**Kick-off: camera-guided robotic lawn mower**

Owners of small and medium gardens want a mower that finds its own way, without a buried boundary wire or a radio mast. We will build a battery mower that steers by cameras, 20,000 a year.

We make moulded housings for garden equipment. We buy motors and cameras complete, and our assembly line has screwdrivers and simple presses but no skilled fitters.

**Size.** At most 670 × 440 × 370 mm and 13 kg, so that it passes garden gates and one person can carry it.

**Mowing.** A cut at least 180 mm wide, with its height set remotely from 30 to 65 mm. At least 0.3 m/s, slopes of 15 degrees, and 2.5 hours on a charge.

**Supply.** It takes our 21.9 V, 4.5 Ah pack, 26 × 176 × 76 mm with its plug in one long narrow face, and our 25.2 V, 2.3 A dock. The dock's tongue is about 100 mm wide and enters the nose, with a contact on each flank 103 mm above the lawn.

**Environment.** 0 to 45 °C, sun, wet grass, and hosing down to IPX6.

**Safety.** IEC 60335-2-107 applies. The blades must stand still within 2 s of a press on the stop button or of the mower being lifted. A hung controller or a broken sensor lead must also stop them.

**Abuse.** It must survive:
- being snatched up with three times its weight (350 N)
- a 200 N slap on the stop button
- a wall met at full speed (300 N)
- its nose dropping off a kerb (180 N upward at the front wheel or wheels)

**Service.** The owner changes blades and battery with hand tools, without opening the housing that protects the electronics.

---

## What the lawn asks of the drives and the pack

I plan for 11.8 kg. On 15 degrees the slope pulls with 11.8 × 9.81 × sin 15° = 30 N, and rolling drag of a tenth of the weight adds 12 N. Two driven wheels of 102.5 mm radius then need about 2.1 N m each. The bought 24 V gearmotors give 3 N m rated and 4.5 peak, so about 17 N of thrust remains for thick grass. At 35 rpm the mower runs at 0.38 m/s.

The pack holds 98.55 Wh, so 2.5 hours allow 39 W on average. The camera head takes 11 W. Rolling at a tenth of the weight takes 4.4 W at the wheels, perhaps 8 W from the pack. Under 20 W is left for the blades, whose 45 W motor gives 34 W at the planned 0.12 N m and 2,700 rpm. The run time therefore depends on light, frequent cutting.

## Three points on the ground

Two rear wheels drive and steer by their difference in speed, and one caster carries the nose. Two casters would fit the width, but a stiff body on four points leaves one of them hanging on uneven ground, and that may be a driven wheel. The pack stands 44 mm behind the axle, where its weight helps traction.

The cutting disc sits 146 mm ahead of the axle, because the gearmotors fill the space between the wheels. Its blades stay about 90 mm inside the body's flank.

The caster's arm is a bent 10 mm stainless rod on one side of the wheel. A 180 N drop, 43 mm from the upright leg, bends it with 7.7 N m, or 79 MPa. 304 steel yields above 200.

## A dry tub inside wet covers

Sealing the outer covers would mean a seam round wheel arches, nose recess and head. Instead a PC-ABS V0 tub and lid form one sealed room, and the PP covers over it may leak. A 3 mm silicone cord lies in a groove 2.3 deep, which squeezes it by 23%, under 15 screws. The battery bay opens downward, outside this room, behind its own sealed hatch. The plug in the bay's roof has no seal of its own, so the hatch must be shut before hosing.

## Light blades on one disc

A rigid steel bar of 203 × 40 × 2 mm would bring about 18 J into a stone at this speed. A swinging blade of 2.5 g brings 0.7 J and folds back. Three of them on a glass-filled nylon disc sweep 203 mm.

A ring-shaped guard travels with the disc. In front, its sole runs about 5 mm under the blade tips and slides over roots.

## Moving the cut without tilting it

Raising the whole body would move 116 N; the deck alone weighs about 12 N. A single arm 85 mm long would tilt the disc by 17 degrees at either end of a 50 mm stroke. Two parallel arms, 34 mm apart, keep it level. Their four joints in line have 0.05 mm of play each, so play tilts the disc by at most 0.2/34, or 0.34 degrees.

A worm gearmotor turns a Tr8 × 2 screw at 120 rpm and covers the stroke in 12.5 s. The nut's slider encloses the deck's pin in a level slot, so it pushes down as well as up. At the lowest cut it must push with about 20 N: bellows 17, air pressure 15, less the deck's 12. The drive has 80 N.

The bellows seals the moving deck to the tub. It draws about 0.4 litre per stroke through a membrane vent.

## A head that sees over the grass and sheds heat

Cameras in the nose would look into the grass. Three stand at 297 mm behind one window, the outer pair 71 mm apart. A die-cast aluminium carrier holds them in line and takes the computer's heat to a die-cast head base; a plastic base would hold it in. The base stands partly in a tray with about 3.4 mm of air round it, so I don't count this path as proven.

## Stopping without the controller

A switch under a rubber boot would put a hole in the sealed lid. The stop cap instead moves a magnet 5 mm toward a Hall sensor that reads through the lid. A second sensor watches the caster, which a spring drives down 6 mm when the nose is lifted. Either one, a broken or shorted lead of either sensor, or a hung controller clears a latch. The latch shorts the motor windings, and only the start key sets it again.

The handle is at the rear, so a lift by it leaves the caster on the lawn. There the inertial sensor and wheel currents must find the lift in firmware. This is the weakest part of the safety chain. The rear therefore needs a lift sensor of its own, wired to the latch and tripped when the drive wheels lose their load; how their rigid, sealed seats can yield for it has to be worked out. The model that follows has neither this sensor nor the tail's strip that I ask for below, and its release waits for both.

## What walls and hands touch

A floating outer shell could sense collisions, but the head and handle pass through it and would need gaps all round. I use a rubber bumper over a bought switching strip. At full speed the mower carries 0.85 J; over the 3 mm that shut the strip this averages 280 N. The strip ends 232 mm ahead of the axle, so the rear has no contact sensing. A second strip must cover the tail and stand out behind the handle, which would otherwise meet a wall first; its mount and lead have to be worked out.

The handle is two glass-filled PP shells on four 4.8 mm screws. With 350 N straight up at the grip, 113 mm behind the edge it tips on, each rear screw takes about 520 N. Over 6.7 mm of full thread that is 5 MPa.

## How the pieces are made

At 20,000 a year the plastic pieces justify moulds. Main walls are 2.5 to 4 mm, drafts mostly about 1 degree, and slides form only what can't face the parting, such as the gearmotor seats. Glass-filled PP serves skirt, guard and wheels; glass-filled nylon serves arms, motor cup and disc; ASA serves the hood, side inserts, wheel caps and stop cap, which stand in the sun. Tyres are moulded onto their wheels.

Bumper and bellows are pressed from EPDM. The lift bracket is stamped from 2 mm galvanised steel, the disc's hub turned from aluminium, the pivot pins cold-headed and ground. Holes that set alignment are reamed afterwards: arms, cup, bracket and caster tower.

## Cables, assembly and service

Motors, battery, cameras, computer and strip are bought. Two charging leads and the bumper's cable enter the tub through grommets. The head's two cables rise through a neck in the lid, and a free loop feeds the blade motor.

The tub is filled first with drives and lift. The deck is lowered in, bellows and guard close it from below, then come skirt, caster and boards. The lid closes next and the tub is tested for leaks. Covers, handle and head follow, then disc, wheels and battery. No fitting by skill is needed, but the lift is zeroed and the cameras calibrated.

## Against the brief

- **Size:** met, 601 × 394 × 331 mm of 670 × 440 × 370; the limit leaves 69 mm of length for the tail's strip.
- **Mass:** not shown yet. 11.8 kg of 13 is planned, without the tail's strip and rear sensor, and must be weighed.
- **Cut:** met, 203 mm wide against 180 and 25 to 75 mm high against 30 to 65, set by motor over the computer's radio. At the lowest cut the guard's sole is only about 17 mm above the lawn and will ride on rough ground.
- **Speed:** met, 0.38 m/s against 0.3.
- **Slope:** met in torque; grip on wet grass is to be tested.
- **Run time:** missed. 98.55/39 gives 2.53 h, with no reserve for an aged pack, and the blades' full 34 W would cut this to under 1.9 h, as the motor's losses come on top. The diode in the charging path takes about 0.3 V from the dock's 25.2 V, leaves each of the six cells 0.05 V short of full and costs more than the 1% in hand, so a FET wired as an ideal diode must replace it; the model still has the diode. That only keeps the 1%. The controller must therefore also slow the disc from 2,700 to 2,000 rpm while the blade motor's current shows thin grass. At the same torque this saves a quarter of the blades' power, but the remaining 25 W still allow less than 2.2 h. Thin grass must take under 20 W with the motor's losses, or the buyer be asked for a larger pack; how much of a lawn is thin enough is to be tested, and the run time with it.
- **Pack and dock:** the pack's fit is met, in a bay of 27 × 177 × 78 mm, and so are the dock's width and contact height, at 100 and 103 mm. Contact pressure is to be tested, as the mower's contacts can give by less than 0.5 mm before they meet the socket's wall. It needs more room behind them unless the dock's are sprung.
- **IPX6 and 0 to 45 °C:** to be tested, above all the head's temperature in the sun. Handle and head top need UV-stabilised grades, not yet chosen.
- **Stop within 2 s:** missed for a lift by the handle, which depends on firmware until the rear has its own sensor. For the stop button and a lifted nose it is estimated at 1.5 s, to be tested.
- **Hung controller and broken lead:** the latch covers the controller and the leads of the stop and caster sensors, to be tested. A broken lead of the rear's lift sensor must clear it in the same way. A broken lead of the bumper's strip opens the loop through its end resistor; the controller reads this and must then clear the latch; the model doesn't yet have it do so. The tail's strip is to be watched in the same way.
- **IEC 60335-2-107:** to be tested, including reach to the blades.
- **Handle 350 N, stop 200 N, wall 300 N, kerb 180 N:** the handle's screws and the caster's arm are lightly stressed, as is the stop's stem with 4 MPa. The handle's shells, a slap on the cap's end and the skirt's posts have still to be worked out; all four are to be tested on whole mowers.
- **Service:** met. Three blade screws and six hatch screws are reached from below, with the tub shut.
- **20,000 a year:** the tooling suits it; the line must add plastic welding for bonnet, guard and wheel trims, gluing for the window and heat-setting for the disc's inserts, and its pace is to be tested.

design.py (build123d, millimetres) builds the pieces and their assembly, and ends with product, the parts list, where each made piece names the folder of its shop programs. Its other words: bodies: what moves as one, the first standing still; joins: how the copies of a body hold; joints: a tree, each at 0 in the pose drawn; holds_by: the pair that keeps a setting, or hand, or load; lifted: off the floor for this move; stops: copies that meet at the end of a range; loops: pins that close a linkage; couples: gears, screws, belts and cables; rolls: how it runs on the floor; springs: their two ends; cables: drawn only; order: each copy with the way it comes from, and how far; show: about six seconds of the product at work; slack: loose by nature, but captive; along: threaded on before the wire is fixed; yearly: how many are made in a year; spec: the ratings, loads, sizes and flows of such a product; turn: leaves its place by turning; drives: what moves each axis; unit: two parts of one bought reducer or screw. Part 1 of 4:

FILE: design.py
"""Camera-guided robotic lawn mower. x runs forward from the rear axle, y to the left, z up from the lawn."""
import functools
import math

from build123d import *


DRAFT, CAST_DRAFT, SHUT_OFF = 1.0, 1.6, 3.5  # the last where a mould's halves shut on each other
COVER_WALL, GATE_RELIEF = 3.0, 0.4  # a gate that faces another piece lies on a flat or under a pocket this deep
# Thread-forming screws: clearance hole, cored pilot and boss, by the screw's diameter
SMALL, LARGE, HEAVY = 2.9, 3.9, 4.8
CLEAR = {SMALL: 3.4, LARGE: 4.5, HEAVY: 5.5}
PILOT = {SMALL: 2.3, LARGE: 3.1, HEAVY: 3.8}
BOSS = {SMALL: 6.4, LARGE: 8.4, HEAVY: 10.4}
CAST_PILOT = {SMALL: 2.6, LARGE: 3.5}

# Shell, left half from nose to tail: foot and wheel arch, crease, top edge, and how far the shoulder's crease stands out between the last two
SHELL_LINES = [
    ((467, 0, 78), (464, 0, 117), (457, 0, 127), 0),
    ((465, 45, 78), (461, 44, 115), (453, 42, 127), 0),
    ((456, 80, 78), (452, 77, 107), (441, 72, 129), 0),
    ((437, 112, 78), (432, 108, 107), (422, 97, 132), 0),
    ((411, 139, 78), (406, 134, 109), (397, 113, 136), -1),
    ((382, 160, 78), (377, 154, 111), (369, 124, 142), -2),
    ((345, 173, 78), (343, 166, 113), (339, 134, 150), -2),
    ((295, 180, 78), (293, 172, 117), (300, 143, 160), -2),
    ((240, 183, 78), (240, 175, 121), (250, 147, 164), -2),
    ((185, 185, 78), (194, 177, 126), (205, 145, 168), -2),
    ((146, 186, 76), (169, 177, 130), (181, 141, 172), -2),
    ((126, 186, 85), (154, 177, 140), (164, 136, 181), -2),
    ((119, 184, 114), (136, 175, 161), (141, 130, 201), -1),
    ((109, 180, 152), (111, 171, 189), (115, 122, 223), 0),
    ((91, 176, 182), (90, 167, 213), (94, 116, 238), 1),
    ((65, 173, 206), (65, 162, 230), (67, 110, 247), 2),
    ((30, 170, 218), (28, 157, 239), (31, 106, 250), 2),
    ((-5, 169, 221), (-10, 154, 241), (-4, 104, 252), 2),
    ((-38, 169, 215), (-43, 151, 235), (-27, 100, 252), 2),
    ((-64, 167, 199), (-69, 147, 215), (-39, 93, 252), 3),
    ((-83, 163, 177), (-85, 141, 190), (-44, 83, 252), 5),
    ((-95, 150, 156), (-94, 128, 169), (-46, 70, 252), 6),
    ((-100, 116, 147), (-98, 101, 160), (-47, 52, 252), 7),
    ((-101, 60, 146), (-99, 54, 159), (-47, 27, 252), 7),
    ((-101, 0, 146), (-99, 0, 159), (-47, 0, 252), 7),
]
SHELL_FOOT = 88
NOSE_NOTCH = ((60, SHELL_FOOT), (47, 121))  # half-width and height of its lower and upper corner
NOSE_BEVEL = [(460.4, 60, SHELL_FOOT), (454.4, 70, 109), (457.4, 49, 116)]  # three corners of the facet beside the notch
SHELL_POSTS, SHELL_POST_TOP = [(190, 164), (290, 158), (362, 144), (414, 109)], 104
SHELL_TAB, SHELL_TAB_REACH = (248, 251), 25  # under side, top side and length of the tabs that the handle's screws clamp

# Bonnet: x, its height on the centre line, the crease's y and height, the flank's height at BONNET_EDGE, and how deep the flank is scooped
BONNET_EDGE = 152
BONNET_ROWS = [
    (470, 124.5, 104, 103, 73, -2), (430, 151.5, 88, 136.5, 97, -0.5), (390, 177, 79, 167.5, 127, 3), (350, 202, 79, 194, 145, 4),
    (310, 226, 83, 219.5, 160, 4), (270, 246, 91, 240, 178, 3.5), (230, 257, 100, 250.5, 194, 2), (190, 264, 109, 256.5, 208, 1),
    (150, 270, 116, 261.5, 220, 0), (110, 276, 120, 266, 231, 0), (70, 281, 122, 272.5, 242, 0), (30, 286, 122, 278.5, 250, 0),
    (-10, 290, 122, 283.5, 256, 0), (-50, 292, 122, 287, 260, 0),
]
BONNET_SKIN, FLANK_INSET = 3.2, 0.3  # measured plumb; the steep flanks' inner face also moves inward, by this share of it
BONNET_POSTS, BONNET_POST_TOP = [(408, 60)], 138
WELL_GAP, WELL_WALL = 1.0, 2.5  # the sunk tray that the head stands in
# Bonnet frame, left half from nose to tail: lower edge, upper edge
FRAME_LINES = [
    ((460, 0, 128.5), (457.5, 0, 134)), ((456, 43, 129), (454, 41, 133.5)), ((444, 73, 130), (442, 70, 134.5)), ((423, 97, 133), (420.5, 93.5, 139)),
    ((391, 116, 139), (389, 112, 146.5)), ((352, 131, 148.5), (350, 127, 157.5)), ((303, 144, 162), (302, 140, 172)), ((267, 149, 174.5), (266, 144, 186)),
    ((236, 150, 187), (237, 144.5, 198)), ((210, 146, 199.5), (214, 139, 213.5)), ((188, 138, 213), (193, 130, 231)), ((168, 130, 228.5), (172, 121, 248.5)),
    ((157, 125.5, 237), (162, 117, 256.5)), ((149, 122.5, 242), (154, 114, 260.5)), ((138, 119, 246), (143, 111.5, 262.5)), ((103, 111, 255), (105, 105, 268.5)),
    ((55, 103, 265), (55, 99, 277)), ((4, 94, 274), (4, 90, 284.5)), ((-30, 84, 280), (-28, 81, 288)), ((-45, 63, 282.5), (-42, 61, 289.5)),
    ((-48, 31, 283.5), (-45, 30, 290.5)), ((-48, 0, 283.5), (-45, 0, 291)),
]
FRAME_LAND, FRAME_LEDGE, FRAME_WALL, FRAME_FOOT = 1.2, 11.0, 3.0, 7
# Side insert: x, a height on it, its y there, and how far it leans in for each millimetre of height
INSERT_ROWS = [(-10, 260, 92, 0.28), (30, 256, 98, 0.30), (70, 252, 103, 0.32), (110, 240, 110, 0.33), (150, 215, 121, 0.24), (190, 190, 134, 0.13), (230, 176, 141, 0.04), (270, 167, 140, 0.03), (310, 160, 133, 0.03)]
INSERT_EDGE = [(18, 245, 1), (72, 241, 60), (96, 230, 40), (174, 164, 50), (304, 156, 1), (304, 163, 1), (215, 198, 150), (152, 245, 40), (44.5, 270, 1), (44.5, 262.5, 2), (24, 251.5, 3), (18, 251.5, 1)]
INSERT_WALL = 2.5

# Bumper and skirt, left half from nose to wheel arch: x, y, corner radius
BUMPER_PLAN = [(486, 0, 0), (486, 36, 260), (463, 125, 100), (387, 185, 130), (118, 193, 0)]
SKIRT_PLAN = [(465, 0, 0), (465, 32, 230), (444, 108, 90), (378, 170, 110), (118, 179, 0)]
BUMPER_LOW, BUMPER_WALL, BUMPER_END = 66, 3.0, 2.8  # the last is the plate that shuts each end
BUMPER_PEGS = [(135, 179), (240, 176), (330, 171), (415, 135), (461, 62)]
STRIP_PLAN = [(472, 0, 0), (472, 35, 250), (451, 117, 90), (382, 170, 116), SKIRT_PLAN[-1]]  # the back of the switching strip in the bumper
STRIP_SIZE, STRIP_Z, STRIP_END, STRIP_BACKING, STRIP_LEAD = (13, 10), 75.5, 232, 385, (220, 157)
SKIRT_LOW, SKIRT_TOP, SKIRT_WALL = 51, SHELL_FOOT - BUMPER_WALL, 3.0
SKIRT_RAMP, SKIRT_NOSE_LOW = (335, 364), 63
COMB_PITCH, COMB_LOW, COMB_THICK = 41, 48, 2.6
COMB = [(440, 457), (430, 454), (416, 445), (372, 411)]  # each fin's heel and toe, from the middle one outward
COMB_RAKE = (5, 55, 62)  # how far the toe reaches forward between two heights
SKIRT_SLOTS = [(128, 138), (148, 165), (175, 192), (202, 221)]
SKIRT_RAIL_END, SKIRT_RAIL_TOP = 226, 56
SKIRT_POSTS = [(150, 132.5), (236, 92), (315, 62)]  # up to the tub
SOCKET_BACK, SOCKET_RIB, SOCKET_WALL, SOCKET_EAR = 428, 452, 2.2, (436, 69)
CONTACT_WIDTH, CONTACT_LEGS, CONTACT_THICK, CONTACT_HOLE, CONTACT_BEND, CONTACT_CORNER = 12, (13, 24), 0.6, 8, 2, 1.5

# Handle: outline and hand hole in the leaning plane of its widest line, where its two shells meet
HANDLE_AT, HANDLE_LEAN, HANDLE_WALL = (20, 0, 251.3), 12.5, 3.0
HANDLE_PLAN = [(70, 0, 0), (70, 107, 20), (-8, 105, 300), (-80, 93, 300), (-138, 76, 28), (-138, 0, 0)]
HANDLE_HOLE = [(-73, 0, 0), (-73, 69, 9), (-111, 58, 12), (-111, 0, 0)]
HANDLE_ROOF, ROOF_LEAN, HANDLE_SIDE, HANDLE_EDGE = 270, 10, 16, 4.5  # the roof's z at HANDLE_AT's x and its lean, the sides' lean, and the radius between them
HANDLE_DEPTH, UNDER_SIDE, UNDER_EDGE, UNDER_WALL = 6.5, 18, 6, 2.5  # the same for the cover under it
HANDLE_FOOT, HANDLE_HEEL, HANDLE_TIP, HANDLE_END = 252.5, (23, 10), (47.5, 265.5, 3.2), 43.2  # its front ends rake up from the heel (x, radius) to a blunted point (x, z, radius)
HANDLE_BAY = [(120, 0, 0), (120, 62, 0), (-32, 60, 12), (-32, 0, 0)]  # left free for the head's tray
FILLER_PLAN, FILLER_END = [(30, 0, 0), (30, 104, 0), (-45, 94, 14), (-45, 0, 0)], 0  # the cover's foot, which shuts the gap over the shell
HANDLE_SCREWS, GRIP_SCREWS, GRIP_JOINT = [(8, 84), (-22, 78)], [(-101, 36), (-62, 79)], -1

# Head: plan at the lower edge of its top half, left half from front to rear
HEAD_FRONT, HEAD_BACK, HEAD_SEAM, HEAD_WALL = 265, 48, 270, 2.5
HEAD_PLAN = [(HEAD_FRONT, 0, 0), (HEAD_FRONT, 72, 9), (190, 73, 400), (HEAD_BACK, 66, 17), (HEAD_BACK, 0, 0)]
PLINTH_BACK, PLINTH_HALF, PLINTH_TOP = -27, 46, 295
PLINTH_PLAN = [(70, 0, 0), (70, PLINTH_HALF, 4), (PLINTH_BACK, PLINTH_HALF, 12), (PLINTH_BACK, 0, 0)]
WINDOW_SIZE, WINDOW_Z, WINDOW_LAP = (118, 29, 1.5), 297, 3
WINDOW_BOND, WINDOW_DAM = 0.5, 0.8  # the depth of the glue's groove in the window's seat, and the dam inside it that the pane lies on
BEZEL_WIDTH, BEZEL_PROUD = 5, 1.5
CAMERAS_Y, LAMP_Y = (-35.5, -18, 35.5), 18
# Hood: x, crown height, and half-width over that of the widest section
HOOD_ROWS = [(25, 316.5, 0.93), (115, 326, 0.98), (205, 330.7, 1.0), (295, 330.5, 0.99)]
HOOD_SECTION = [(0, 0), (34, 1), (55, 4), (69, 12), (77, 28), (81, 48), (84, 72)]  # y, drop below the crown
HOOD_EDGE = [(294, 340, 0), (218, 266, 24), (58, 289, 20), (30, 328, 0)]
HOOD_WALL = 2.5
KEYPAD_AT, KEYPAD_LEAN, KEYPAD_SIZE, KEYPAD_CORNER, KEYPAD_RIM = (101, 0, 323), 5, (86, 68, 0.125), 6, 1.2
KEYS, KEY_LAMPS, RAIN_PINS = [(0, -16), (0, 0), (0, 16)], [(10, -8), (10, 8)], [(-35, 5.5)]  # about the keypad's middle
STOP_X, STOP_SIZE, STOP_TOP, STOP_TRAVEL = -2, (36, 76), 305, 5

# Drive wheels, about their own axis, outer face at 0
WHEEL_R, WHEEL_FACE = 102.5, 197
TYRE_R, RIM_R, RIM_TOP, TYRE_SPAN = 92.5, 89, -0.5, (-45, -2)
LUGS, LUG_ROOT, LUG_TIP, LUG_PHASE = 24, 6.4, 3.6, 5.5
SPOKES, SPOKE_HALF, SPOKE_ANGLE = 3, 12, 52
TRIM_R, TRIM_THICK, TRIM_DEPTH = 74, 2.4, 3.5
TRIM_SLOT = [(62, 20, 1), (62, 27, 1), (10, 27, 1), (12, 20, 4)]
TRIM_PINS = [(-12, 58), (46, 42)]
WHEEL_BACK, WHEEL_WALL, WHEEL_RIBS = -46, 3.8, 12
HUB_SEAT, HUB_FLOOR, AXLE_HEX = -26, 4, 12
CAP_THICK, HOOK_R, HOOK_CATCH, HOOK_RAMP = 2.5, 38, -24, 55
CAP_R = RIM_R - WHEEL_WALL - 0.3

# Caster
CASTER_X, CASTER_TRAIL, CASTER_R = 363, 25, 47.5
CASTER_PROFILE = [(CASTER_R, 0), (45.5, 10), (39, 20), (30, 26.5), (19, 30)]
CASTER_RINGS, RING_GROOVE = CASTER_PROFILE[2:4], 0.8  # on the left face
CASTER_SCREW_R, CASTER_JOINT, CASTER_WALL = 27, 10, 3.0
ROD_D, ROD_BEND, ROD_SIDE, ROD_OVER, ROD_TOP = 10, 12, 43, 102, 163  # the bent arm
ROD_PIN, ROD_THREAD = 3, (6, 11, 5, 13)  # cross pins; thread and its depth, tap drill and its depth
CASTER_BEARINGS, CASTER_DROP, CASTER_ROOM = (-14, 12), 6, 63
TOWER, BUSH_D, BUSH_FLANGE = (120, 156), 12, 1  # the seat of the stem's bushes
THRUST_WASHER, SPRING_POCKET, POCKET_TOP = (30, 10.5, 2.5), (24, 18.2), 136  # under the tower, and the ring-shaped pocket round it
THRUST_Z = TOWER[0] - BUSH_FLANGE
POT_MAGNET, STEM_CAP_WALL, BEARING_FLOAT = (16, 4.5, 8), 1.5, 0.3  # the magnet's diameter, height and M6 stud
STEM_CAP_TOP = ROD_TOP + POT_MAGNET[1] + 0.5 + STEM_CAP_WALL

# Tub and lid
TUB_PLAN = [(386, 0, 0), (386, 50, 30), (215, 126, 150), (-79, 126, 18), (-79, 0, 0)]
TUB_WALL, TUB_LOW, TUB_SHELF, TUB_RIM, TUB_STEP, TUB_FLANGE = 4.0, 54, 120, 140, 31, 11
SHELF_TOP, TUB_GATE = TUB_SHELF + TUB_WALL, (85, -TUB_PLAN[2][1] - TUB_FLANGE)
SEAL_SCREWS = [(-90, 45), (-60, 140), (45, 140), (108, 140), (200, 140), (278, 112), (350, 80), (400, 0)]  # each moves onto the flange
SEAL_CORD, SEAL_PAD = 3, 4.5
LID_KNEE, LID_TOP, LID_WALL = 170, 236, 3.6
LID_ROOF = [(250, 0, 0), (250, 66, 12), (160, 93, 150), (-40, 93, 22), (-40, 0, 0)]
INSERT_TABS = [(100, 83, LID_TOP), (212, 116, 192)]
HEAD_SCREWS = [(239, 50), (92, 52), (-14, 33)]
NECK_X, NECK_D = 75, 27
LEAD_HOLES, VENT_AT, SPEAKER_AT = [(284, 54), (270, 68), (256, 82)], (303, 28), (288, -46)  # a grommet for each charging lead and one for the bumper's
VENT_D, VENT_HOLE, VENT_CIRCLE = 34, 7, 9.5  # seven holes under the membrane pass the 2 litres a minute that the bellows draws
BATTERY_X, BATTERY_SIZE, BAY_TOP = -44, (26, 176, 76), 135  # six 21700 cells stand in a row; plug, protection board and finger pocket lie at its left end
PAD_SIZE, PAD_CORNER = (22, 120, 3), 3
HATCH_SIZE, HATCH_SCREWS = (64, 202, 4), [(BATTERY_X + x, y) for x in (-26, 26) for y in (0, 76)]
PLUG_Y, PLUG_FLANGE, PLUG_BODY, PLUG_BOLT, PLUG_POLES = 64, (16, 34, 2.5), (8.2, 16, 15), 12.5, 3.6  # XT60I panel plug
MAIN_BOARD_AT, MAIN_BOARD_SIZE, MAIN_BOARD_HOLES = (-2, 0, 146), (100, 180), [(-42, 85), (43, 65), (-42, 20), (43, 15.5)]
GEARMOTOR_FACE, GEARMOTOR_D, GEARMOTOR_BOLTS = 136, 42, 20
BOARD_THICK, BOARD_CORNER, BOARD_HOLE = 1.6, 2, 3.2
HALL_SIZE, HALL_HOLES, HALL_PLUG = (-43, 4, 14), (-19, -38), -28.5  # about its sensor
MAIN_PLUGS = {"battery": (-43, 38), "charge": (-43, 70), "left drive": (-9, 81), "right drive": (-9, -81), "blade": (21, 81), "lift": (21, -81), "speaker": (-42, -40),
              "keypad": (42, 48), "caster": (42, 28), "head": (42, 0), "home": (42, -26), "stop": (42, -38), "bumper": (42, -52)}

# Inside of the head
HEAD_FLOOR = LID_TOP + WELL_WALL
BASE_TOP = HEAD_FLOOR + HEAD_WALL
HEAD_STEP, HEAD_LIP, HEAD_CORD = 273, 278, 2
HEAD_JOIN = [(205, 58), (68, 51)]
HOOD_SCREWS, HOOD_LUG = [(HEAD_FRONT, 22, 322, 1), (HEAD_BACK, 43, 309, -1)], 2.6  # each screw's wall, y, z and way out
KEY_HEIGHT, KEY_GAP, KEY_HOLE, KEY_BOARD_SIZE, KEY_BOARD_HOLES = 9.5, 0.3, 14, (34, 56), [(-9, 22)]
KEY_BOARD_Z = KEYPAD_AT[2] - KEY_GAP - KEY_HEIGHT - BOARD_THICK
RAIN_PIN, RAIN_PIN_LOW = (4, 16), 305
ANTENNA_SIZE, SIDE_ANTENNA, ROOF_ANTENNA = (40, 10, 0.4), (150, 290), 32
CARRIER_Z, CARRIER_SPAN, CARRIER_HALF, CARRIER_FACE = 252, (112, 236), 43, 236
CARRIER_SCREWS, CARRIER_RAIL, COMPUTER_SCREWS, COMPUTER_Z = [(120, 38), (220, 38)], 41, [(140, 24.5), (198, 24.5)], 264
THERMAL_PAD, PAD_SEAT = (18, 18, 1.5), COMPUTER_Z - 3.2  # the processor squeezes the pad to 1.2
CAMERA_BOLT = 10
FAN_X, FAN_SIZE, FAN_BOLT = 134, (30, 30, 7), 12  # 30 mm fan, holes 24 apart
STOP_STEM, STOP_GUIDE, STOP_SEAT, STOP_MAGNET = 15, 22, 250, (12, 5)
STOP_LIP = LID_TOP + 1.7  # where the stem lands

# Cutting deck, drawn at its highest
CUT_HEIGHT, LIFT, CUT_WIDTH, DECK_X = 75, 50, 203, 146
BLADES, BLADE_R, BLADE_SIZE, BLADE_HOLE = 3, 76, (35, 18, 0.6), 6.4
BLADE_BEVEL, BLADE_THREAD, BLADE_KEY = 20, (4, 0.7, 7), (3, 2)
BLADE_HEAD = [(3, 0), (3, 1), (5, 1), (5, 3.2), (4.4, 3.8), (0, 3.8)]
BLADE_REACH = math.floor(10 * math.sqrt((CUT_WIDTH / 2) ** 2 - (BLADE_SIZE[1] / 2) ** 2)) / 10 - BLADE_R
DISC_R, DISC_RIM, DISC_TOP, DISC_WALL, DISC_BOLT_R = 87, CUT_HEIGHT + 1, 82, 3, 16
INSERT_HOLE, INSERT_LENGTH, INSERT_HEAD = 5.6, 8.2, (7.9, 0.8)  # a headed M4 heat-set insert
DISC_BOSS_TOP = DISC_RIM + INSERT_LENGTH
HUB_TOP, HUB_D, HUB_FLANGE, HUB_SPIGOT, HUB_SET_SCREW, HUB_WASHER = 96, 20, (44, 5), (14, 2.5), 91.5, (12, 4.3, 1.6)
HUB_LOW = DISC_TOP - HUB_SPIGOT[1]
GUARD_R, GUARD_TOP, GUARD_WALL, GUARD_RIBS = 112, 98, 3, 12
SKID_TOP, SKID_LOW, SKID_RAKE = GUARD_TOP - GUARD_WALL, 70, 2  # the skid's sole lies this high under the disc's axis, and dips toward the front
SKID_EDGE, SKID_LEAN, SKID_WALL, SKID_BORE, SKID_SOLE = 13, 4, 2.6, 104.5, 94  # its round edge, its wall, its opening, and where its sole ends in front
SPIGOT_R, SPIGOT_DEPTH = 110, 3  # the guard's spigot, and the rebate in the skid that it is welded into
CUP_LOW, CUP_TOP, CUP_R, CUP_WALL, CUP_SCREW_R, CUP_CHEEK = 100, 224, 38.5, 3.2, 31.5, 43
MOTOR_Z, MOTOR_D, MOTOR_LENGTH, MOTOR_BOLT_R, SHAFT_D = CUP_LOW + 3.5, 52, 62, 18, 8
SHAFT_END, SHAFT_THREAD = HUB_LOW + 1 - MOTOR_Z, 11  # the shaft ends inside the hub, so that the end screw clamps this against the shoulder
ARM_LENGTH, ARM_PINS_Z, ARM_EYE, PIN_D, PIN_PLAY = 85, (182, 216), 13, 6, 0.05  # reamed eyes on ground pins hold the disc level within 0.35 degrees
ARM_ANGLE = math.degrees(math.asin(LIFT / 2 / ARM_LENGTH))
PIVOT_X = DECK_X - ARM_LENGTH * math.cos(math.radians(ARM_ANGLE))
OPENING_X, OPENING_R, RING_SCREW_R = DECK_X + 2, 46, 74
FLANGE_THICK, BEAD, RING_BORE, RING_R = 2, 0.6, 66.5, RING_SCREW_R + 6  # the bellows' flanges seal by a bead; collars take the screws' force
BRACKET_Z, BRACKET_SPAN, BRACKET_HALF, BRACKET_THICK, BRACKET_SCREWS = 135, (51, 85), 49.6, 2, [(56.5, 26), (76, 26)]
PIN_GRIP, PIN_GROOVE = 2 * (BRACKET_HALF + BRACKET_THICK) + 0.3, (5, 0.8)  # groove for an E-clip DIN 6799 5
LIFT_PIN, SCREW_X, SCREW_LEAD, GUIDE_Y, GUIDE_D, HOME_Y = (199, 215), 224, 2, 27, 8, -19
LIFT_PIN_GRIP, LIFT_LUG_Y, GUIDE_LENGTH = 15.6, 5.6, 108
SLIDER_TOP, SLIDER_FOOT, SLIDER_LOW, GUIDE_SEAT = 222, 206, 202, 133
SLOT_PLAY, DECK_SWAY = 0.25, PIVOT_X + ARM_LENGTH - DECK_X  # the lift pin's clearance in the slider's slot, and how far the arms swing it along this
LIFT_MOTOR_Z, LIFT_MOTOR_EARS = 133, [(217, -22), (248, -22), (248, 22)]


# ---------------------------------------------------------------- forms that the pieces share

def slope(depth, draft=DRAFT):
    return abs(depth) * math.tan(math.radians(draft))


def pairs(places):
    """Each place and its twin on the right side."""
    return [(x, side * y, *rest) for x, y, *rest in places for side in ((1, -1) if y else (1,))]


def circle_of(count, radius, phase=0.0, centre=(0, 0)):
    turns = [math.radians(phase + 360 * k / count) for k in range(count)]
    return [(centre[0] + radius * math.cos(t), centre[1] + radius * math.sin(t)) for t in turns]


def whole(half):
    """A closed plan from its left half; points on the centre line drop out."""
    left = [c for c in half if c[1]]
    return left + [(x, -y, r) for x, y, r in reversed(left)]


def oblong(length, width, radius, x=0.0, y=0.0):
    return [(x + i * length / 2, y + j * width / 2, radius) for i, j in ((1, 1), (-1, 1), (-1, -1), (1, -1))]


def outline(corners, grow=0.0, z=0.0):
    """The wire round corners (x, y, radius), moved outward by grow."""
    spots = [Vector(x, y, z) for x, y, _ in corners]
    sense = math.copysign(1, sum(a.cross(b).Z for a, b in zip(spots, spots[1:] + spots[:1])))
    bends = []
    for k, spot in enumerate(spots):
        come, go = (spot - spots[k - 1]).normalized(), (spots[(k + 1) % len(spots)] - spot).normalized()
        turn = math.atan2(come.cross(go).Z, come.dot(go))
        right = Vector((come + go).Y, -(come + go).X).normalized()
        spot += right * (sense * grow / math.cos(turn / 2))
        if corners[k][2]:
            radius = max(corners[k][2] + grow * sense * math.copysign(1, turn), 0.4)
            leg = radius * math.tan(abs(turn) / 2)
            bends.append((spot - come * leg, spot - right * math.copysign(radius / math.cos(turn / 2) - radius, turn), spot + go * leg))
        else:
            bends.append((spot,))
    edges = []
    for bend, following in zip(bends, bends[1:] + bends[:1]):
        edges += [Edge.make_three_point_arc(*bend)] if len(bend) == 3 else []
        edges.append(Edge.make_line(bend[-1], following[0]))
    return Wire(edges)


def tiers(corners, *levels, on=Plane.XY):
    """A solid through one outline at several levels (height, grow)."""
    return Solid.make_loft([on * outline(corners, grow, z) for z, grow in levels], ruled=True)


def drafted(corners, start, end, grow=0.0, draft=DRAFT, on=Plane.XY):
    """A prism that narrows from start to end by the draft; a negative draft widens it."""
    return tiers(corners, (start, grow), (end, grow - slope(end - start, draft)), on=on)


def prism(corners, start, end, grow=0.0, on=Plane.XY):
    return Solid.extrude(on * Face(outline(corners, grow, start)), on.z_dir * (end - start))


def eased(form, radius, *levels, on=Plane.XY):
    """A form whose edges at these levels are rounded: cut from a piece, it leaves round inside corners."""
    return form.fillet(radius, [e for e in form.edges().filter_by(on) if any(abs(on.to_local_coords(e.center()).Z - z) < 0.01 for z in levels)])


def across(corners, y0=-250, y1=250, grow=0.0):
    """A side profile (x, z, radius) drawn out along y."""
    return prism(corners, -y1, -y0, grow, Plane.XZ)


def brick(x0, x1, y0, y1, z0, z1):
    return Solid.make_box(abs(x1 - x0), abs(y1 - y0), abs(z1 - z0), Plane((min(x0, x1), min(y0, y1), min(z0, z1))))


def peg(x, y, start, end, d, draft=0.0, on=Plane.XY):
    """A round of diameter d at start, which narrows toward end by the draft; a negative draft widens it."""
    base = Plane(on.from_local_coords((x, y, start)), x_dir=on.x_dir, z_dir=on.z_dir * math.copysign(1, end - start))
    if not draft:
        return Solid.make_cylinder(d / 2, abs(end - start), base)
    return Solid.make_cone(d / 2, d / 2 - slope(end - start, draft), abs(end - start), base)


def turned(profile, x=0.0, y=0.0):
    """A profile (radius, z) revolved about an upright axis."""
    return Solid.revolve(Face(Wire.make_polygon([(x + r, y, z) for r, z in profile])), 360, Axis((x, y, 0), (0, 0, 1)))


def boss(x, y, face, root, screw, on=Plane.XY):
    return peg(x, y, face, root, BOSS[screw], -0.6, on)


def pilot(x, y, face, floor, screw, on=Plane.XY):
    return peg(x, y, face, floor, PILOT[screw], 0.55, on)


def hollow_post(x, y, face, root, screw):
    """Outside and core of a tall boss: the screw bites its tip, and the rest is cored out from the root."""
    way = math.copysign(1, root - face)
    return peg(x, y, face, root, BOSS[screw] + 0.6, -1.5), peg(x, y, face + way * (3.6 * screw + 2), root + way * 8, PILOT[screw] + 0.8, -1.5)


def well(x, y, floor, mouth, screw):
    """Outside and inside of a cup that a screw's head is sunk in, and the screw's hole. floor is its outer face."""
    way, bore = math.copysign(1, mouth - floor), 2 * screw + 0.8
    return peg(x, y, floor, mouth, bore + 4.6, -DRAFT), peg(x, y, floor + way * 2.5, mouth + way * 8, bore, -DRAFT), peg(x, y, floor - way, floor + way * 4, CLEAR[screw])


def height_on(plane, x, offset=0.0):
    """How high a leaning plane, moved along its normal, lies at x."""
    return plane.origin.Z + ((plane.origin.X - x) * plane.z_dir.X + offset) / plane.z_dir.Z


def rooted(post, wall, radius):
    """An upright post with a rounded root on a wall's face; this plane's z points into the wall."""
    middle = post.center()
    x, y, _ = wall.to_local_coords(Vector(middle.X, middle.Y, height_on(wall, middle.X)))
    post = (post & peg(x, y, -80, 0.5, 80, on=wall)) + peg(x, y, 0, 0.8, post.bounding_box().size.Y + 3 * radius, on=wall)
    return post.fillet(radius, post.faces().filter_by(wall).filter_by(lambda face: face.inner_wires())[0].inner_wires()[0].edges())


def rib(a, b, root, tip, thick=1.8, draft=0.6):
    """A drafted rib from a to b in plan, thick at its tip."""
    a, b = Vector(a), Vector(b)
    side = (b - a).normalized().rotate(Axis.Z, 90) * (thick / 2)
    return drafted([(p.X, p.Y, 0) for p in (a - side, b - side, b + side, a + side)], tip, root, draft=-draft)


def cord(corners, grow, z, d):
    """A round sealing cord laid along an outline."""
    with BuildPart() as seal:
        add(prism(corners, z - d / 2, z + d / 2, grow + d / 2))
        add(prism(corners, z - d, z + d, grow - d / 2), mode=Mode.SUBTRACT)
        fillet(seal.edges().filter_by(Plane.XY), d / 2 - 0.1)
    return seal.part


def inside_out(plan):
    """A left half that is open at its last point, closed far behind it."""
    return whole([*plan[:-1], (plan[-1][0] - 40, plan[-1][1] + 40 * (plan[-1][1] - plan[-2][1]) / (plan[-2][0] - plan[-1][0]), 0)])


def knots_of(*rings):
    steps = [sum((ring[k + 1] - ring[k]).length for ring in rings) / len(rings) for k in range(len(rings[0]) - 1)]
    return [sum(steps[:k]) for k in range(len(steps) + 1)]


def rail(ring, knots, side=1):
    """One side of a feature line, which meets the centre plane squarely at both ends."""
    spots = [Vector(p.X, side * p.Y, p.Z) for p in ring]
    ends = [Vector(0, side * ring[1].Y / (knots[1] - knots[0]), 0), Vector(0, -side * ring[-2].Y / (knots[-1] - knots[-2]), 0)]
    return Edge.make_spline(spots, ends, parameters=knots, scale=False)


def level(ring, z):
    return [Vector(p.X, p.Y, z) for p in ring]


def normals(ring, knots, ways):
    """Outward normals along a feature line, from the surface's upward way at each station."""
    line = rail(ring, knots)
    alongs = [Vector(0, 1, 0), *(line.tangent_at(p) for p in ring[1:-1]), Vector(0, -1, 0)]
    return [along.cross(way).normalized() for along, way in zip(alongs, ways)]


def inset(ring, knots, by, rise=0.0):
    """A feature line moved inward in plan."""
    return [p - n * by + Vector(0, 0, rise) for p, n in zip(ring, normals(ring, knots, [Vector(0, 0, 1)] * len(ring)))]


def hull(bands, knots):
    """A solid skinned over bands between two feature lines. Unless it ends where it began, its first and last line are level and get lids."""
    faces = [Shell.make_loft([Wire([rail(ring, knots, side)]) for ring in band], ruled=True).face() for band in bands for side in (1, -1)]
    if bands[0][0] is not bands[-1][-1]:
        faces += [Face(Wire([rail(ring, knots), rail(ring, knots, -1)])) for ring in (bands[0][0], bands[-1][-1])]
    solid = Solid(Shell(faces))
    return solid if solid.volume > 0 else Solid(solid.wrapped.Reversed())


def steps(*rings):
    return list(zip(rings, rings[1:]))


# ---------------------------------------------------------------- covers

@functools.cache
def shell_lines():
    """The shell's foot, crease, shoulder crease and top edge, the same four on its inner face, and their knots."""
    foot, crease, top = ([Vector(row[k]) for row in SHELL_LINES] for k in range(3))
    knots = knots_of(foot, crease, top)
    middle, chords = [(a + b) / 2 for a, b in zip(crease, top)], [b - a for a, b in zip(crease, top)]
    crowns = [n * row[3] for n, row in zip(normals(middle, knots, chords), SHELL_LINES)]
    shoulder = [p + crown for p, crown in zip(middle, crowns)]
    flank = [b - a for a, b in zip(foot, crease)]
    below, above = normals(crease, knots, flank), normals(crease, knots, [c + crown * 2 for c, crown in zip(chords, crowns)])
    outward = (normals(foot, knots, flank), [(a + b) / (1 + a.dot(b)) for a, b in zip(below, above)],
               normals(shoulder, knots, chords), normals(top, knots, [c - crown * 2 for c, crown in zip(chords, crowns)]))
    outer = (foot, crease, shoulder, top)
    return outer, [[p - n * COVER_WALL for p, n in zip(ring, way)] for ring, way in zip(outer, outward)], knots


def nose_notch():
    (low_y, low_z), (high_y, high_z) = NOSE_NOTCH
    return [(2 * low_y - high_y, 2 * low_z - high_z, 0), (high_y, high_z, 3), (-high_y, high_z, 3), (high_y - 2 * low_y, 2 * low_z - high_z, 0)]


def shell_trim():
    """What is cut off the skin: all below the foot, and the notch for the charging socket."""
    return brick(60, 700, -400, 400, 0, SHELL_FOOT) + prism(nose_notch(), 430, 700, on=Plane.YZ)


def nose_bevels():
    """What is cut off beside the notch, to leave a facet that leads into it."""
    a, b, c = (Vector(spot) for spot in NOSE_BEVEL)
    facet = Plane(a, z_dir=(b - a).cross(c - a))
    wedge = peg(0, 0, 0, 10, 120, on=facet) & brick(430, 480, c.Y - 4, b.Y + 10, SHELL_FOOT - 1, 130)
    return [wedge, wedge.mirror(Plane.XZ)]


def shell_bosses():
    """Bosses that hang from the shoulder, each ending inside the wall, and the tabs at the top edge."""
    (_, crease, shoulder, top), (_, *inner), knots = shell_lines()
    crease, shoulder, top = ([(a + b) / 2 for a, b in zip(*rings)] for rings in zip((crease, shoulder, top), inner))
    base = level(inset(crease, knots, -3), 40)
    half_wall = hull(steps(base, crease, shoulder, top, level(top, 300)), knots)
    bosses = [half_wall & boss(x, y, SHELL_POST_TOP, 160, LARGE) for x, y in pairs(SHELL_POSTS)]
    tabs = [prism(oblong(14, SHELL_TAB_REACH + 7, 3, x, y + math.copysign((SHELL_TAB_REACH - 7) / 2, y)), *SHELL_TAB) for x, y in pairs(HANDLE_SCREWS)]
    holes = [pilot(x, y, SHELL_POST_TOP, under_skin(half_wall, x, y), LARGE) for x, y in pairs(SHELL_POSTS)]
    holes += [peg(x, y, 240, 260, CLEAR[HEAVY]) for x, y in pairs(HANDLE_SCREWS)]
    return Part() + bosses + tabs - holes


def under_skin(form, x, y):
    """How high a pilot hole may reach under a cover whose middle is the top of form."""
    return max(p.Z for p, _ in form.find_intersection_points(Axis((x, y, 0), (0, 0, 1)))) - 2.5


def make_shell():
    outer, inner, knots = shell_lines()
    with BuildPart() as shell:
        add(hull(steps(*outer, *inner[::-1], outer[0]), knots))
        add([shell_trim(), *nose_bevels()], mode=Mode.SUBTRACT)
        add(shell_bosses())
    return shell.part


@functools.cache
def bonnet_form(drop=0.0):
    """All that lies under the bonnet's face, lowered by drop: a crowned, waisted middle panel between two scooped flanks."""
    sections, inward = [], FLANK_INSET * drop
    for x, middle, crease_y, crease_z, edge_z, scoop in BONNET_ROWS:
        crease, edge = Vector(x, crease_y - inward, crease_z - drop), Vector(x, BONNET_EDGE - inward, edge_z - drop)
        left = [crease, (crease + edge) / 2 - Vector(0, 0, scoop), edge]
        right = [Vector(x, -p.Y, p.Z) for p in left]
        corners = [edge, Vector(x, edge.Y, 30), Vector(x, -edge.Y, 30), right[-1]]
        arcs = [right[::-1], [right[0], Vector(x, 0, middle - drop), crease], left]
        sections.append(Wire([*(Edge.make_spline(arc, parameters=[0, 1, 2]) for arc in arcs), *(Edge.make_line(a, b) for a, b in steps(*corners))]))
    return Solid.make_loft(sections)


def bonnet_height(x, y):
    return max(p.Z for p, _ in bonnet_form().find_intersection_points(Axis((x, y, 0), (0, 0, 1))))


@functools.cache
def frame_lines():
    """The frame's lower edge, its upper edge, and their knots."""
    low, high = ([Vector(row[k]) for row in FRAME_LINES] for k in range(2))
    return low, high, knots_of(low, high)


def frame_column(by, draft=0.0):
    """An upright column on the frame's upper edge, moved inward; a draft widens it upward."""
    _, high, knots = frame_lines()
    lower, upper = inset(high, knots, by + slope(14, draft), -14), inset(high, knots, by - slope(14, draft), 14)
    return hull(steps(level(lower, 60), lower, upper, level(upper, 340)), knots)


def frame_band(by=0.0):
    """All that lies inside the frame's band, moved inward; by 0 it has the band's foot and its level land."""
    low, high, knots = frame_lines()
    if by:
        low, high = inset(low, knots, by), inset(high, knots, by)
        return hull(steps(level(low, 60), low, high, level(high, 340)), knots)
    foot, land = inset(low, knots, FRAME_FOOT), inset(high, knots, FRAME_LAND + 0.8)
    return hull(steps(level(foot, 60), foot, low, high, land, level(land, 340)), knots)


def make_bonnet_frame():
    """A band with a rebate that the bonnet is welded into."""
    with BuildPart() as frame:
        add(frame_band())
        add(frame_column(FRAME_LEDGE, 2), mode=Mode.SUBTRACT)
        add(frame_band(FRAME_WALL) & bonnet_form(BONNET_SKIN + FRAME_WALL), mode=Mode.SUBTRACT)
        add(frame_column(FRAME_LAND, 2) - bonnet_form(BONNET_SKIN + 0.08), mode=Mode.SUBTRACT)
    return frame.part


def head_and_plinth():
    return whole([*HEAD_PLAN[:-1], (HEAD_BACK, PLINTH_HALF, 0), *PLINTH_PLAN[2:]])


def bonnet_well(by, floor):
    """The tray round the head, from its inner face outward by so much."""
    return tiers(head_and_plinth(), (floor, by + WELL_GAP - 0.6), (300, by + WELL_GAP + 0.5))


def well_opening():
    """Reaches past the lid's roof, so that the tray drains down the lid's slope."""
    return whole([(HEAD_FRONT - 1, 0, 0), (HEAD_FRONT - 1, 34, 8), (STOP_X - 14, 24, 12), (STOP_X - 14, 0, 0)])


def make_bonnet():
    with BuildPart() as bonnet:
        add(frame_column(FRAME_LAND + 0.4, -1) & bonnet_form())
        widest = bonnet.part.closest_points(Face.make_rect(1200, 1200, Plane.XZ.offset(-BONNET_EDGE)))[0]
        split(bisect_by=Plane(widest - Vector(0, GATE_RELIEF), z_dir=(0, 1, slope(1))), keep=Keep.BOTTOM)
        add(bonnet_form(BONNET_SKIN) - bonnet_well(WELL_WALL, LID_TOP) - [boss(x, y, BONNET_POST_TOP, 175, LARGE) for x, y in pairs(BONNET_POSTS)], mode=Mode.SUBTRACT)
        add(bonnet_well(0, HEAD_FLOOR), mode=Mode.SUBTRACT)
        add(prism(well_opening(), LID_TOP - 5, HEAD_FLOOR + 1), mode=Mode.SUBTRACT)
        add([peg(x, y, LID_TOP - 1, HEAD_FLOOR + 1, 10.8) for x, y in pairs(HEAD_SCREWS)], mode=Mode.SUBTRACT)  # for O-rings 4 x 3
        add([pilot(x, y, BONNET_POST_TOP, bonnet_height(x, y) - 4.5, LARGE) for x, y in pairs(BONNET_POSTS)], mode=Mode.SUBTRACT)
    return bonnet.part


@functools.cache
def insert_form(sink=0.0):
    """All that lies inboard of the left insert's face, sunk by sink."""
    faces = [[(x, y - sink + lean * (z - height), height) for height in (145, 280)] for x, z, y, lean in INSERT_ROWS]
    return Solid.make_loft([Wire.make_polygon([low, high, (x, 40, high[2]), (x, 40, low[2])]) for (x, *_), (low, high) in zip(INSERT_ROWS, faces)])


def insert_tabs():
    """Slotted tabs that lie on the lid"""
    tabs = []
    for x, y, z in INSERT_TABS:
        tab = drafted(oblong(14, 2.6, 0.5, x, z + 1.3), 6 - y, -150, draft=-0.55, on=Plane.XZ).moved(Pos(0, 0, slope(16, 0.55)))
        tabs.append(tab - prism([(x - 2.4, y - 8, 0), (x + 2.4, y - 8, 0), (x + 2.2, y + 2.3, 2), (x - 2.2, y + 2.3, 2)], z - 2, z + 6))
    return tabs


def side_insert():
    with BuildPart() as insert:
        add(across(INSERT_EDGE, 60, 200) & insert_form())
        add(insert_form(INSERT_WALL), mode=Mode.SUBTRACT)
        add([tab & insert_form(INSERT_WALL / 2) for tab in insert_tabs()])
    return insert.part


def make_left_insert():
    return side_insert()


def make_right_insert():
    return mirror(side_insert(), Plane.XZ)


def bumper_form(sink=0.0):
    """All that lies inside the bumper's half-round face, sunk by sink."""
    radius, middle = (SHELL_FOOT - BUMPER_LOW) / 2, (SHELL_FOOT + BUMPER_LOW) / 2
    plan = inside_out(BUMPER_PLAN)
    with BuildPart() as form:
        add(prism(plan, middle - radius + sink, middle + radius - sink, -sink))
        fillet([e for e in form.edges().filter_by(Plane.XY) if e.center().X > plan[2][0] + 1], radius - 1 - sink)
    return form.part


def make_bumper():
    """A C-section that wraps the skirt's plate; the shell's foot keeps its lip on the pegs."""
    with BuildPart() as bumper:
        add(bumper_form())
        add(bumper_form(BUMPER_WALL), mode=Mode.SUBTRACT)
        add(prism(inside_out(SKIRT_PLAN), 40, 80, 0.4), mode=Mode.SUBTRACT)
        add(prism(inside_out(SKIRT_PLAN), 80, 100, -4.5), mode=Mode.SUBTRACT)
        add([peg(x, y, SKIRT_TOP - 1, SHELL_FOOT + 1, 3.6) for x, y in pairs(BUMPER_PEGS)], mode=Mode.SUBTRACT)
        split(bisect_by=Plane.YZ.offset(BUMPER_PLAN[-1][0] + BUMPER_END + 0.6))
    return bumper.part


def strip_back(grow=0.0, draft=DRAFT):
    """All that lies behind the switching strip."""
    return drafted(inside_out(STRIP_PLAN), SKIRT_TOP - SKIRT_WALL + 1, BUMPER_LOW, grow, draft)


def make_bumper_strip():
    """It lies between the skirt's plate and the bumper's lower lip, and the bumper's nose presses it shut after 3 mm"""
    (height, depth), plan = STRIP_SIZE, inside_out(STRIP_PLAN)
    with BuildPart() as strip:
        add(prism(plan, STRIP_Z - height / 2, STRIP_Z + height / 2, depth))
        fillet([e for e in strip.edges().filter_by(Plane.XY) if e.center().X > plan[2][0] + 1 and e.length < 300], height / 2 - 0.5)
        add(strip_back(), mode=Mode.SUBTRACT)
        split(bisect_by=Plane.YZ.offset(STRIP_END))
    return strip.part


def strip_slot():
    """Lets the strip's lead through the skirt's left wall"""
    return across(oblong(14, 7, 1, STRIP_LEAD[0] + 1, STRIP_Z), 165, 200)


def skirt_posts():
    return [(x, y, top) for places, top in ((SHELL_POSTS, SHELL_POST_TOP), (SKIRT_POSTS, TUB_SHELF), (BONNET_POSTS, BONNET_POST_TOP)) for x, y in pairs(places)]


def comb_fin(k):
    """The fin k places left of the middle, with a raked toe and a rounded root."""
    (heel, toe), (reach, rake_low, rake_high), under = COMB[abs(k)], COMB_RAKE, SKIRT_TOP - SKIRT_WALL
    root = COMB_THICK / 2 + slope(under - COMB_LOW, 0.6)
    section = whole([(COMB_LOW - 1, COMB_THICK / 2, 0), (under, root, 1.2), (under, root + 2, 0), (under + 1, root + 2, 0)])
    profile = [(heel - 2, under + 1, 0), (heel, COMB_LOW, 0), (toe - 0.3, COMB_LOW, 0), (toe, rake_low, 0), (toe + reach, rake_high, 0), (toe + reach + 0.6, under + 1, 0)]
    return prism([(k * COMB_PITCH + y, z, r) for z, y, r in section], heel - 5, toe + 2 * reach, on=Plane.YZ) & across(profile)

def make_skirt():
    """The plate that carries bumper, shell and socket, with the side walls and the grass comb under it."""
    plan, end, under = inside_out(SKIRT_PLAN), SKIRT_PLAN[-1][0], SKIRT_TOP - SKIRT_WALL
    with BuildPart() as skirt:
        add(drafted(plan, under + 1, SKIRT_LOW))
        room = drafted(plan, under, SKIRT_LOW - 1, -SKIRT_WALL - 0.4, -0.6) & drafted(oblong(400, 500, 0, end + 200 + SKIRT_WALL), under, 40, draft=-0.8)
        add(room.fillet(SKIRT_WALL / 2, room.edges().filter_by(lambda e: e.center().Z > under - 1 or SKIRT_LOW < e.center().Z and e.center().X < end + SKIRT_WALL)), mode=Mode.SUBTRACT)
        add(across([(SKIRT_RAMP[0], 40, 0), (SKIRT_RAMP[0], SKIRT_LOW, 0), (SKIRT_RAMP[1], SKIRT_NOSE_LOW, 0), (500, SKIRT_NOSE_LOW, 0), (500, 40, 0)]), mode=Mode.SUBTRACT)
        add(tiers(inside_out(BUMPER_PLAN), (under, -16), (under + 0.2, -8.5), (SKIRT_TOP, -8.5)))
        add([comb_fin(k) for k in range(1 - len(COMB), len(COMB))])
        add((prism(plan, SKIRT_LOW, SKIRT_RAIL_TOP - 1.5, 1.5) - prism(plan, 40, 70, -1.5)) & brick(end - 5, SKIRT_RAIL_END, -200, 200, 40, 70))
        add((strip_back() - strip_back(-2.4, -0.6)) & drafted(oblong(200, 400, 0, STRIP_BACKING + 100), under + 1, STRIP_Z - STRIP_SIZE[0] / 2 + 1))
        end_plate = oblong(BUMPER_END, SKIRT_TOP - BUMPER_LOW - 0.2, 0, end + 0.5 + BUMPER_END / 2, (SKIRT_TOP + BUMPER_LOW) / 2)
        add([drafted(end_plate, side * (SKIRT_PLAN[-1][1] - 2), side * 200, draft=0.6, on=Plane.XZ) & bumper_form() for side in (1, -1)])
        add([strip_slot(), peg(*STRIP_LEAD, under - 1, SKIRT_TOP + 1, 10)], mode=Mode.SUBTRACT)
        for a, b in SKIRT_SLOTS:
            add([across(oblong(b - a, 7, 1, (a + b) / 2, SKIRT_RAIL_TOP + 3.5), *ys) for ys in ((165, 200), (-200, -165))], mode=Mode.SUBTRACT)
        add(drafted(oblong(500, 500, 0, end - 250), SKIRT_TOP, 40, draft=-0.6), mode=Mode.SUBTRACT)
        add(drafted(oblong(60, 256, 0, end - 15), SKIRT_TOP, 40, draft=-0.6), mode=Mode.SUBTRACT)
        outsides, insides, holes = zip(*(well(x, y, top, SKIRT_TOP - 1, LARGE) for x, y, top in skirt_posts()))
        short = len(pairs(SHELL_POSTS))
        add([*outsides[:short], *(rooted(post, Plane((0, 0, SKIRT_TOP), z_dir=(0, 0, -1)), 1.2) for post in outsides[short:])])
        add([peg(OPENING_X, 0, 70, 90, 2 * GUARD_R + 14), peg(CASTER_X, 0, 70, 90, 2 * CASTER_ROOM)], mode=Mode.SUBTRACT)
        add([peg(x, y, 70, 90, 10) for x, y in seal_screws() if y and x > end], mode=Mode.SUBTRACT)  # a driver's way to the lid's screws
        add([peg(x, y, SKIRT_TOP - 1, SKIRT_TOP + 1.4, 3.4) for x, y in pairs(BUMPER_PEGS)])
        for x, y in pairs([SOCKET_EAR]):
            add([peg(x, y, SHELL_FOOT, SKIRT_TOP - 1, BOSS[SMALL]), boss(x, y, under - 6, under + 1, SMALL)])
        add([*insides, *holes, *(pilot(x, y, SHELL_FOOT, under - 7, SMALL) for x, y in pairs([SOCKET_EAR]))], mode=Mode.SUBTRACT)
    return skirt.part


def socket_section():
    (low_y, low_z), (high_y, high_z) = NOSE_NOTCH
    return [(low_y, low_z - 0.3, 0), (high_y, high_z, 3.2), (-high_y, high_z, 3.2), (-low_y, low_z - 0.3, 0)]


def socket_mouth():
    back = SOCKET_BACK + SOCKET_WALL
    return eased(drafted([(y, z, 4.2) for y, z, _ in socket_section()], back, 480, -0.3 - SOCKET_WALL - 0.5, -0.6, Plane.YZ), SOCKET_WALL / 2, back, on=Plane.YZ)


def contact_place(side):
    """On the socket's back wall, the long leg lying along its sloping side."""
    (low_y, low_z), (high_y, high_z) = NOSE_NOTCH
    lean = math.atan2(low_y - high_y, high_z - low_z)
    inward = Vector(0, -side * math.cos(lean), -math.sin(lean))
    middle = Vector(SOCKET_BACK + SOCKET_WALL, side * (low_y + high_y) / 2, (low_z + high_z) / 2)
    return Plane(middle + inward * (SOCKET_WALL + 1), x_dir=inward, z_dir=(1, 0, 0))


def make_socket():
    with BuildPart() as socket:
        add(prism(socket_section(), SOCKET_BACK, 470, -0.3, Plane.YZ))
        add(tiers(inside_out(SKIRT_PLAN), (SHELL_FOOT - 1, -0.8), (NOSE_NOTCH[1][1] + 1, -7.5)), mode=Mode.INTERSECT)
        add(prism(oblong(12, 2 * SOCKET_EAR[1] + 10, 4, SOCKET_EAR[0]), SHELL_FOOT, SHELL_FOOT + 2))
        mouth = socket_mouth() - drafted(oblong(2, 60, 0, 0, 104), SOCKET_RIB, SOCKET_BACK, draft=-0.6, on=Plane.YZ)
        add(mouth.fillet(1, [e for e in mouth.edges() if abs(e.center().Y) < 2 and e.center().X < SOCKET_RIB - 1]), mode=Mode.SUBTRACT)
        add([peg(x, y, SHELL_FOOT - 1, SHELL_FOOT + 3, CLEAR[SMALL]) for x, y in pairs([SOCKET_EAR])], mode=Mode.SUBTRACT)
        add([peg(CONTACT_HOLE, 0, 1, -5, 3.4, on=contact_place(side)) for side in (1, -1)], mode=Mode.SUBTRACT)
    return socket.part


def make_contact():
    foot, leg = CONTACT_LEGS
    with BuildPart() as contact:
        with BuildSketch(Plane.XZ) as profile:
            Polygon((0, 0), (foot, 0), (foot, CONTACT_THICK), (CONTACT_THICK, CONTACT_THICK), (CONTACT_THICK, leg), (0, leg), align=None)
            fillet(profile.vertices().sort_by_distance((0, 0, 0))[1], CONTACT_BEND)
            fillet(profile.vertices().sort_by_distance((0, 0, 0))[0], CONTACT_BEND + CONTACT_THICK)
        extrude(amount=CONTACT_WIDTH / 2, both=True)
        fillet(contact.edges().filter_by(Axis.Z).group_by(Axis.X)[-1] + contact.edges().filter_by(Axis.X).group_by(Axis.Z)[-1], CONTACT_CORNER)
        with Locations((CONTACT_HOLE, 0)):
            Cylinder(CLEAR[SMALL] / 2, 5, mode=Mode.SUBTRACT)
    return contact.part


def handle_plane():
    return Plane(Pos(HANDLE_AT) * Rot(0, HANDLE_LEAN, 0))


def roof_plane():
    return Plane(Pos(*HANDLE_AT[:2], HANDLE_ROOF) * Rot(0, ROOF_LEAN, 0))


def handle_loop(face, way, side, edge, wall, *cuts):
    """The loop from just past its widest line to a face above (way 1) or below (-1) it, with leaning sides and round edges, shrunk by wall."""
    inward, face = wall / math.cos(math.radians(side)), face.offset(-way * wall)
    levels = [(way * z, inward + z * slope(1, side)) for z in (-2, 26)]
    with BuildPart() as loop:
        add(tiers(whole(HANDLE_PLAN), *((z, -by) for z, by in levels), on=handle_plane()))
        add([tiers(whole(HANDLE_HOLE), *levels, on=handle_plane()), *cuts], mode=Mode.SUBTRACT)
        split(bisect_by=face, keep=Keep.BOTTOM if way > 0 else Keep.TOP)
        fillet(loop.faces().sort_by_distance(face.from_local_coords((-50, 0, way * 5)))[0].edges(), edge - wall)
    return loop.part


def handle_form(wall=0.0):
    return handle_loop(roof_plane(), 1, HANDLE_SIDE, HANDLE_EDGE, wall, drafted(whole(HANDLE_BAY), 230, 300, wall - 0.5, -DRAFT))


def handle_cover_form(wall=0.0):
    form = handle_loop(handle_plane().offset(-HANDLE_DEPTH), -1, UNDER_SIDE, UNDER_EDGE, wall) + drafted(whole(FILLER_PLAN), HANDLE_FOOT - 1, 268, -wall, -DRAFT)
    form &= drafted(oblong(300, 300, 0, FILLER_END - 150), HANDLE_FOOT + wall, 300, -wall, -DRAFT)
    return form - drafted(whole(HANDLE_BAY), 300, 230, wall - 0.6, -DRAFT)


def filler_holes():
    """They pass the cups of the handle's rear screws"""
    return [peg(x, y, HANDLE_FOOT, HANDLE_FOOT + 8, 2 * HEAVY + 6.6, -DRAFT) for x, y in pairs(HANDLE_SCREWS[1:])]


def over_seam():
    """All that lies over the handle's lower edge: its widest line, its foot and the rake of its front ends."""
    (heel, heel_radius), (tip, tip_z, tip_radius), seam = HANDLE_HEEL, HANDLE_TIP, handle_plane()
    foot = HANDLE_AT[0] - (HANDLE_FOOT - HANDLE_AT[2]) / slope(1, HANDLE_LEAN)
    return across([(-200, height_on(seam, -200), 0), (foot, HANDLE_FOOT, 20), (heel, HANDLE_FOOT, heel_radius), (tip, tip_z, tip_radius), (tip - 40, tip_z + 20, 0), (-200, 340, 0)], -200, 200)


def grip_joint(x):
    return height_on(handle_plane(), x, GRIP_JOINT)


def make_handle():
    """The upper shell of the loop."""
    roof = roof_plane()
    outsides, insides, holes = zip(*(well(x, y, SHELL_TAB[1], height_on(roof, x, 2), HEAVY) for x, y in pairs(HANDLE_SCREWS)))
    bosses = [boss(x, y, grip_joint(x), height_on(roof, x), SMALL) for x, y in pairs(GRIP_SCREWS)]
    with BuildPart() as handle:
        add(handle_form() & over_seam())
        add(handle_form(HANDLE_WALL), mode=Mode.SUBTRACT)
        split(bisect_by=Plane.YZ.offset(HANDLE_END), keep=Keep.BOTTOM)
        add([rooted(post, roof.offset(-HANDLE_WALL), HANDLE_WALL / 2) for post in (*outsides, *bosses)])
        add([*insides, *holes, *(pilot(x, y, grip_joint(x), height_on(roof, x, -2.6), SMALL) for x, y in pairs(GRIP_SCREWS))], mode=Mode.SUBTRACT)
    return handle.part


def make_handle_cover():
    """The loop's round underside, and the black filler between handle and shell."""
    under = handle_plane().offset(-HANDLE_DEPTH)
    outsides, insides, holes = zip(*(well(x, y, grip_joint(x), height_on(under, x, -2), SMALL) for x, y in pairs(GRIP_SCREWS)))
    with BuildPart() as cover:
        add(handle_cover_form())
        add([eased(handle_cover_form(UNDER_WALL), UNDER_WALL / 2, HANDLE_FOOT + UNDER_WALL), over_seam()], mode=Mode.SUBTRACT)
        add([cup & handle_cover_form(UNDER_WALL / 2) for cup in outsides])
        add([*insides, *holes, *filler_holes()], mode=Mode.SUBTRACT)
    return cover.part


# ---------------------------------------------------------------- head

@functools.cache
def hood_form(sink=0.0):
    """All that lies under the hood's face, sunk by sink."""
    sections = []
    for x, crown, width in HOOD_ROWS:
        half = [Vector(x, y * width, crown - drop) for y, drop in HOOD_SECTION]
        spots = [Vector(x, -p.Y, p.Z) for p in half[:0:-1]] + half
        line = Edge.make_spline(spots)
        ways = [line.tangent_at(p) for p in spots]
        spots = [p - Vector(1, 0, 0).cross(way) * sink for p, way in zip(spots, ways)]
        arcs = [Edge.make_spline(spots[a:b + 1], [ways[a], ways[b]]) for a, b in steps(0, 2, 4, 8, 10, 12)]
        sections.append(Wire([*arcs, Edge.make_line(spots[-1], spots[0])]))
    return Solid.make_loft(sections)


def hood_profile(grow=0.0):
    return across([*HOOD_EDGE, (HOOD_EDGE[-1][0], 350, 0), (HOOD_EDGE[0][0], 350, 0)], grow=grow)


def keypad_plane():
    return Plane(Pos(KEYPAD_AT) * Rot(0, -KEYPAD_LEAN, 0))


def on_keypad(places):
    return [(KEYPAD_AT[0] + x, y) for x, y in places]


def keypad_column(grow):
    return drafted(oblong(*KEYPAD_SIZE[:2], KEYPAD_CORNER, KEYPAD_AT[0]), KEYPAD_AT[2] - 17, 335, KEYPAD_RIM + 0.3 + grow)


def keypad_field(by=0.0):
    """The raised field of the head's roof, which brings the keypad up through the hood; shrunk by so much."""
    return keypad_column(-by) & prism(oblong(200, 200, 0), -40, -by, on=keypad_plane())


def hood_screws():
    """On the head's front and rear wall, under the hood's overhangs; z points out of the wall."""
    return [Plane((x - way * slope(z - HEAD_SEAM), y, z), x_dir=(0, way, 0), z_dir=(way, 0, 0)) for x, y, z, way in pairs(HOOD_SCREWS)]


def head_column():
    return drafted(whole(HEAD_PLAN), HEAD_SEAM, 340)


def make_hood():
    """It comes off by four screws, and leaves the keypad on the head."""
    lugs = [drafted(oblong(12, 8, 0, x, y), z - 4, 335, draft=-DRAFT) & brick(x - HOOD_LUG, x + HOOD_LUG, -60, 60, 290, 340) for x, y, z in (at.origin for at in hood_screws())]
    with BuildPart() as hood:
        add(hood_form() & hood_profile())
        add(hood_form(HOOD_WALL) - [lug - head_column() for lug in lugs], mode=Mode.SUBTRACT)
        add([keypad_column(0.4), *(peg(0, 0, -1, HOOD_LUG + 1, CLEAR[SMALL], on=at) for at in hood_screws())], mode=Mode.SUBTRACT)
    return hood.part


def make_keypad():
    """A self-adhesive film, which seals the keys' and lamps' holes."""
    length, width, thick = KEYPAD_SIZE
    with BuildPart() as film:
        with BuildSketch():
            RectangleRounded(length, width, KEYPAD_CORNER)
            with Locations(pairs(RAIN_PINS)):
                Circle(RAIN_PIN[0] / 2 + 0.5, mode=Mode.SUBTRACT)
        extrude(amount=thick)
    return film.part


def window_outline():
    return oblong(*WINDOW_SIZE[:2], 4, 0, WINDOW_Z)


def window_seat():
    return HEAD_FRONT - 2.4


def window_bed(grow):
    """The layer of glue behind the pane, out to its outline moved by grow."""
    return prism(window_outline(), window_seat() - WINDOW_BOND, window_seat(), grow, Plane.YZ)


def antenna_places():
    """Inside both side walls and under the keypad's field; z points into the head."""
    (front, rear), (x, z) = (Vector(corner[:2]) for corner in HEAD_PLAN[2:4]), SIDE_ANTENNA
    along = (front - rear).normalized()
    inward = Vector(along.Y, -along.X)
    at = front + along * (x - front.X) + inward * (1.68 * HEAD_WALL + slope(z - HEAD_SEAM + 1)) + Vector(0, 0, z)
    walls = [Plane((at.X, side * at.Y, z), x_dir=(along.X, side * along.Y, 0), z_dir=(inward.X, side * inward.Y, -slope(1))).location for side in (-1, 1)]
    return [*walls, keypad_plane().location * Pos(ROOF_ANTENNA, 0, -HEAD_WALL) * Rot(180, 0, 90)]


def stop_outline():
    return oblong(*STOP_SIZE, 8, STOP_X)
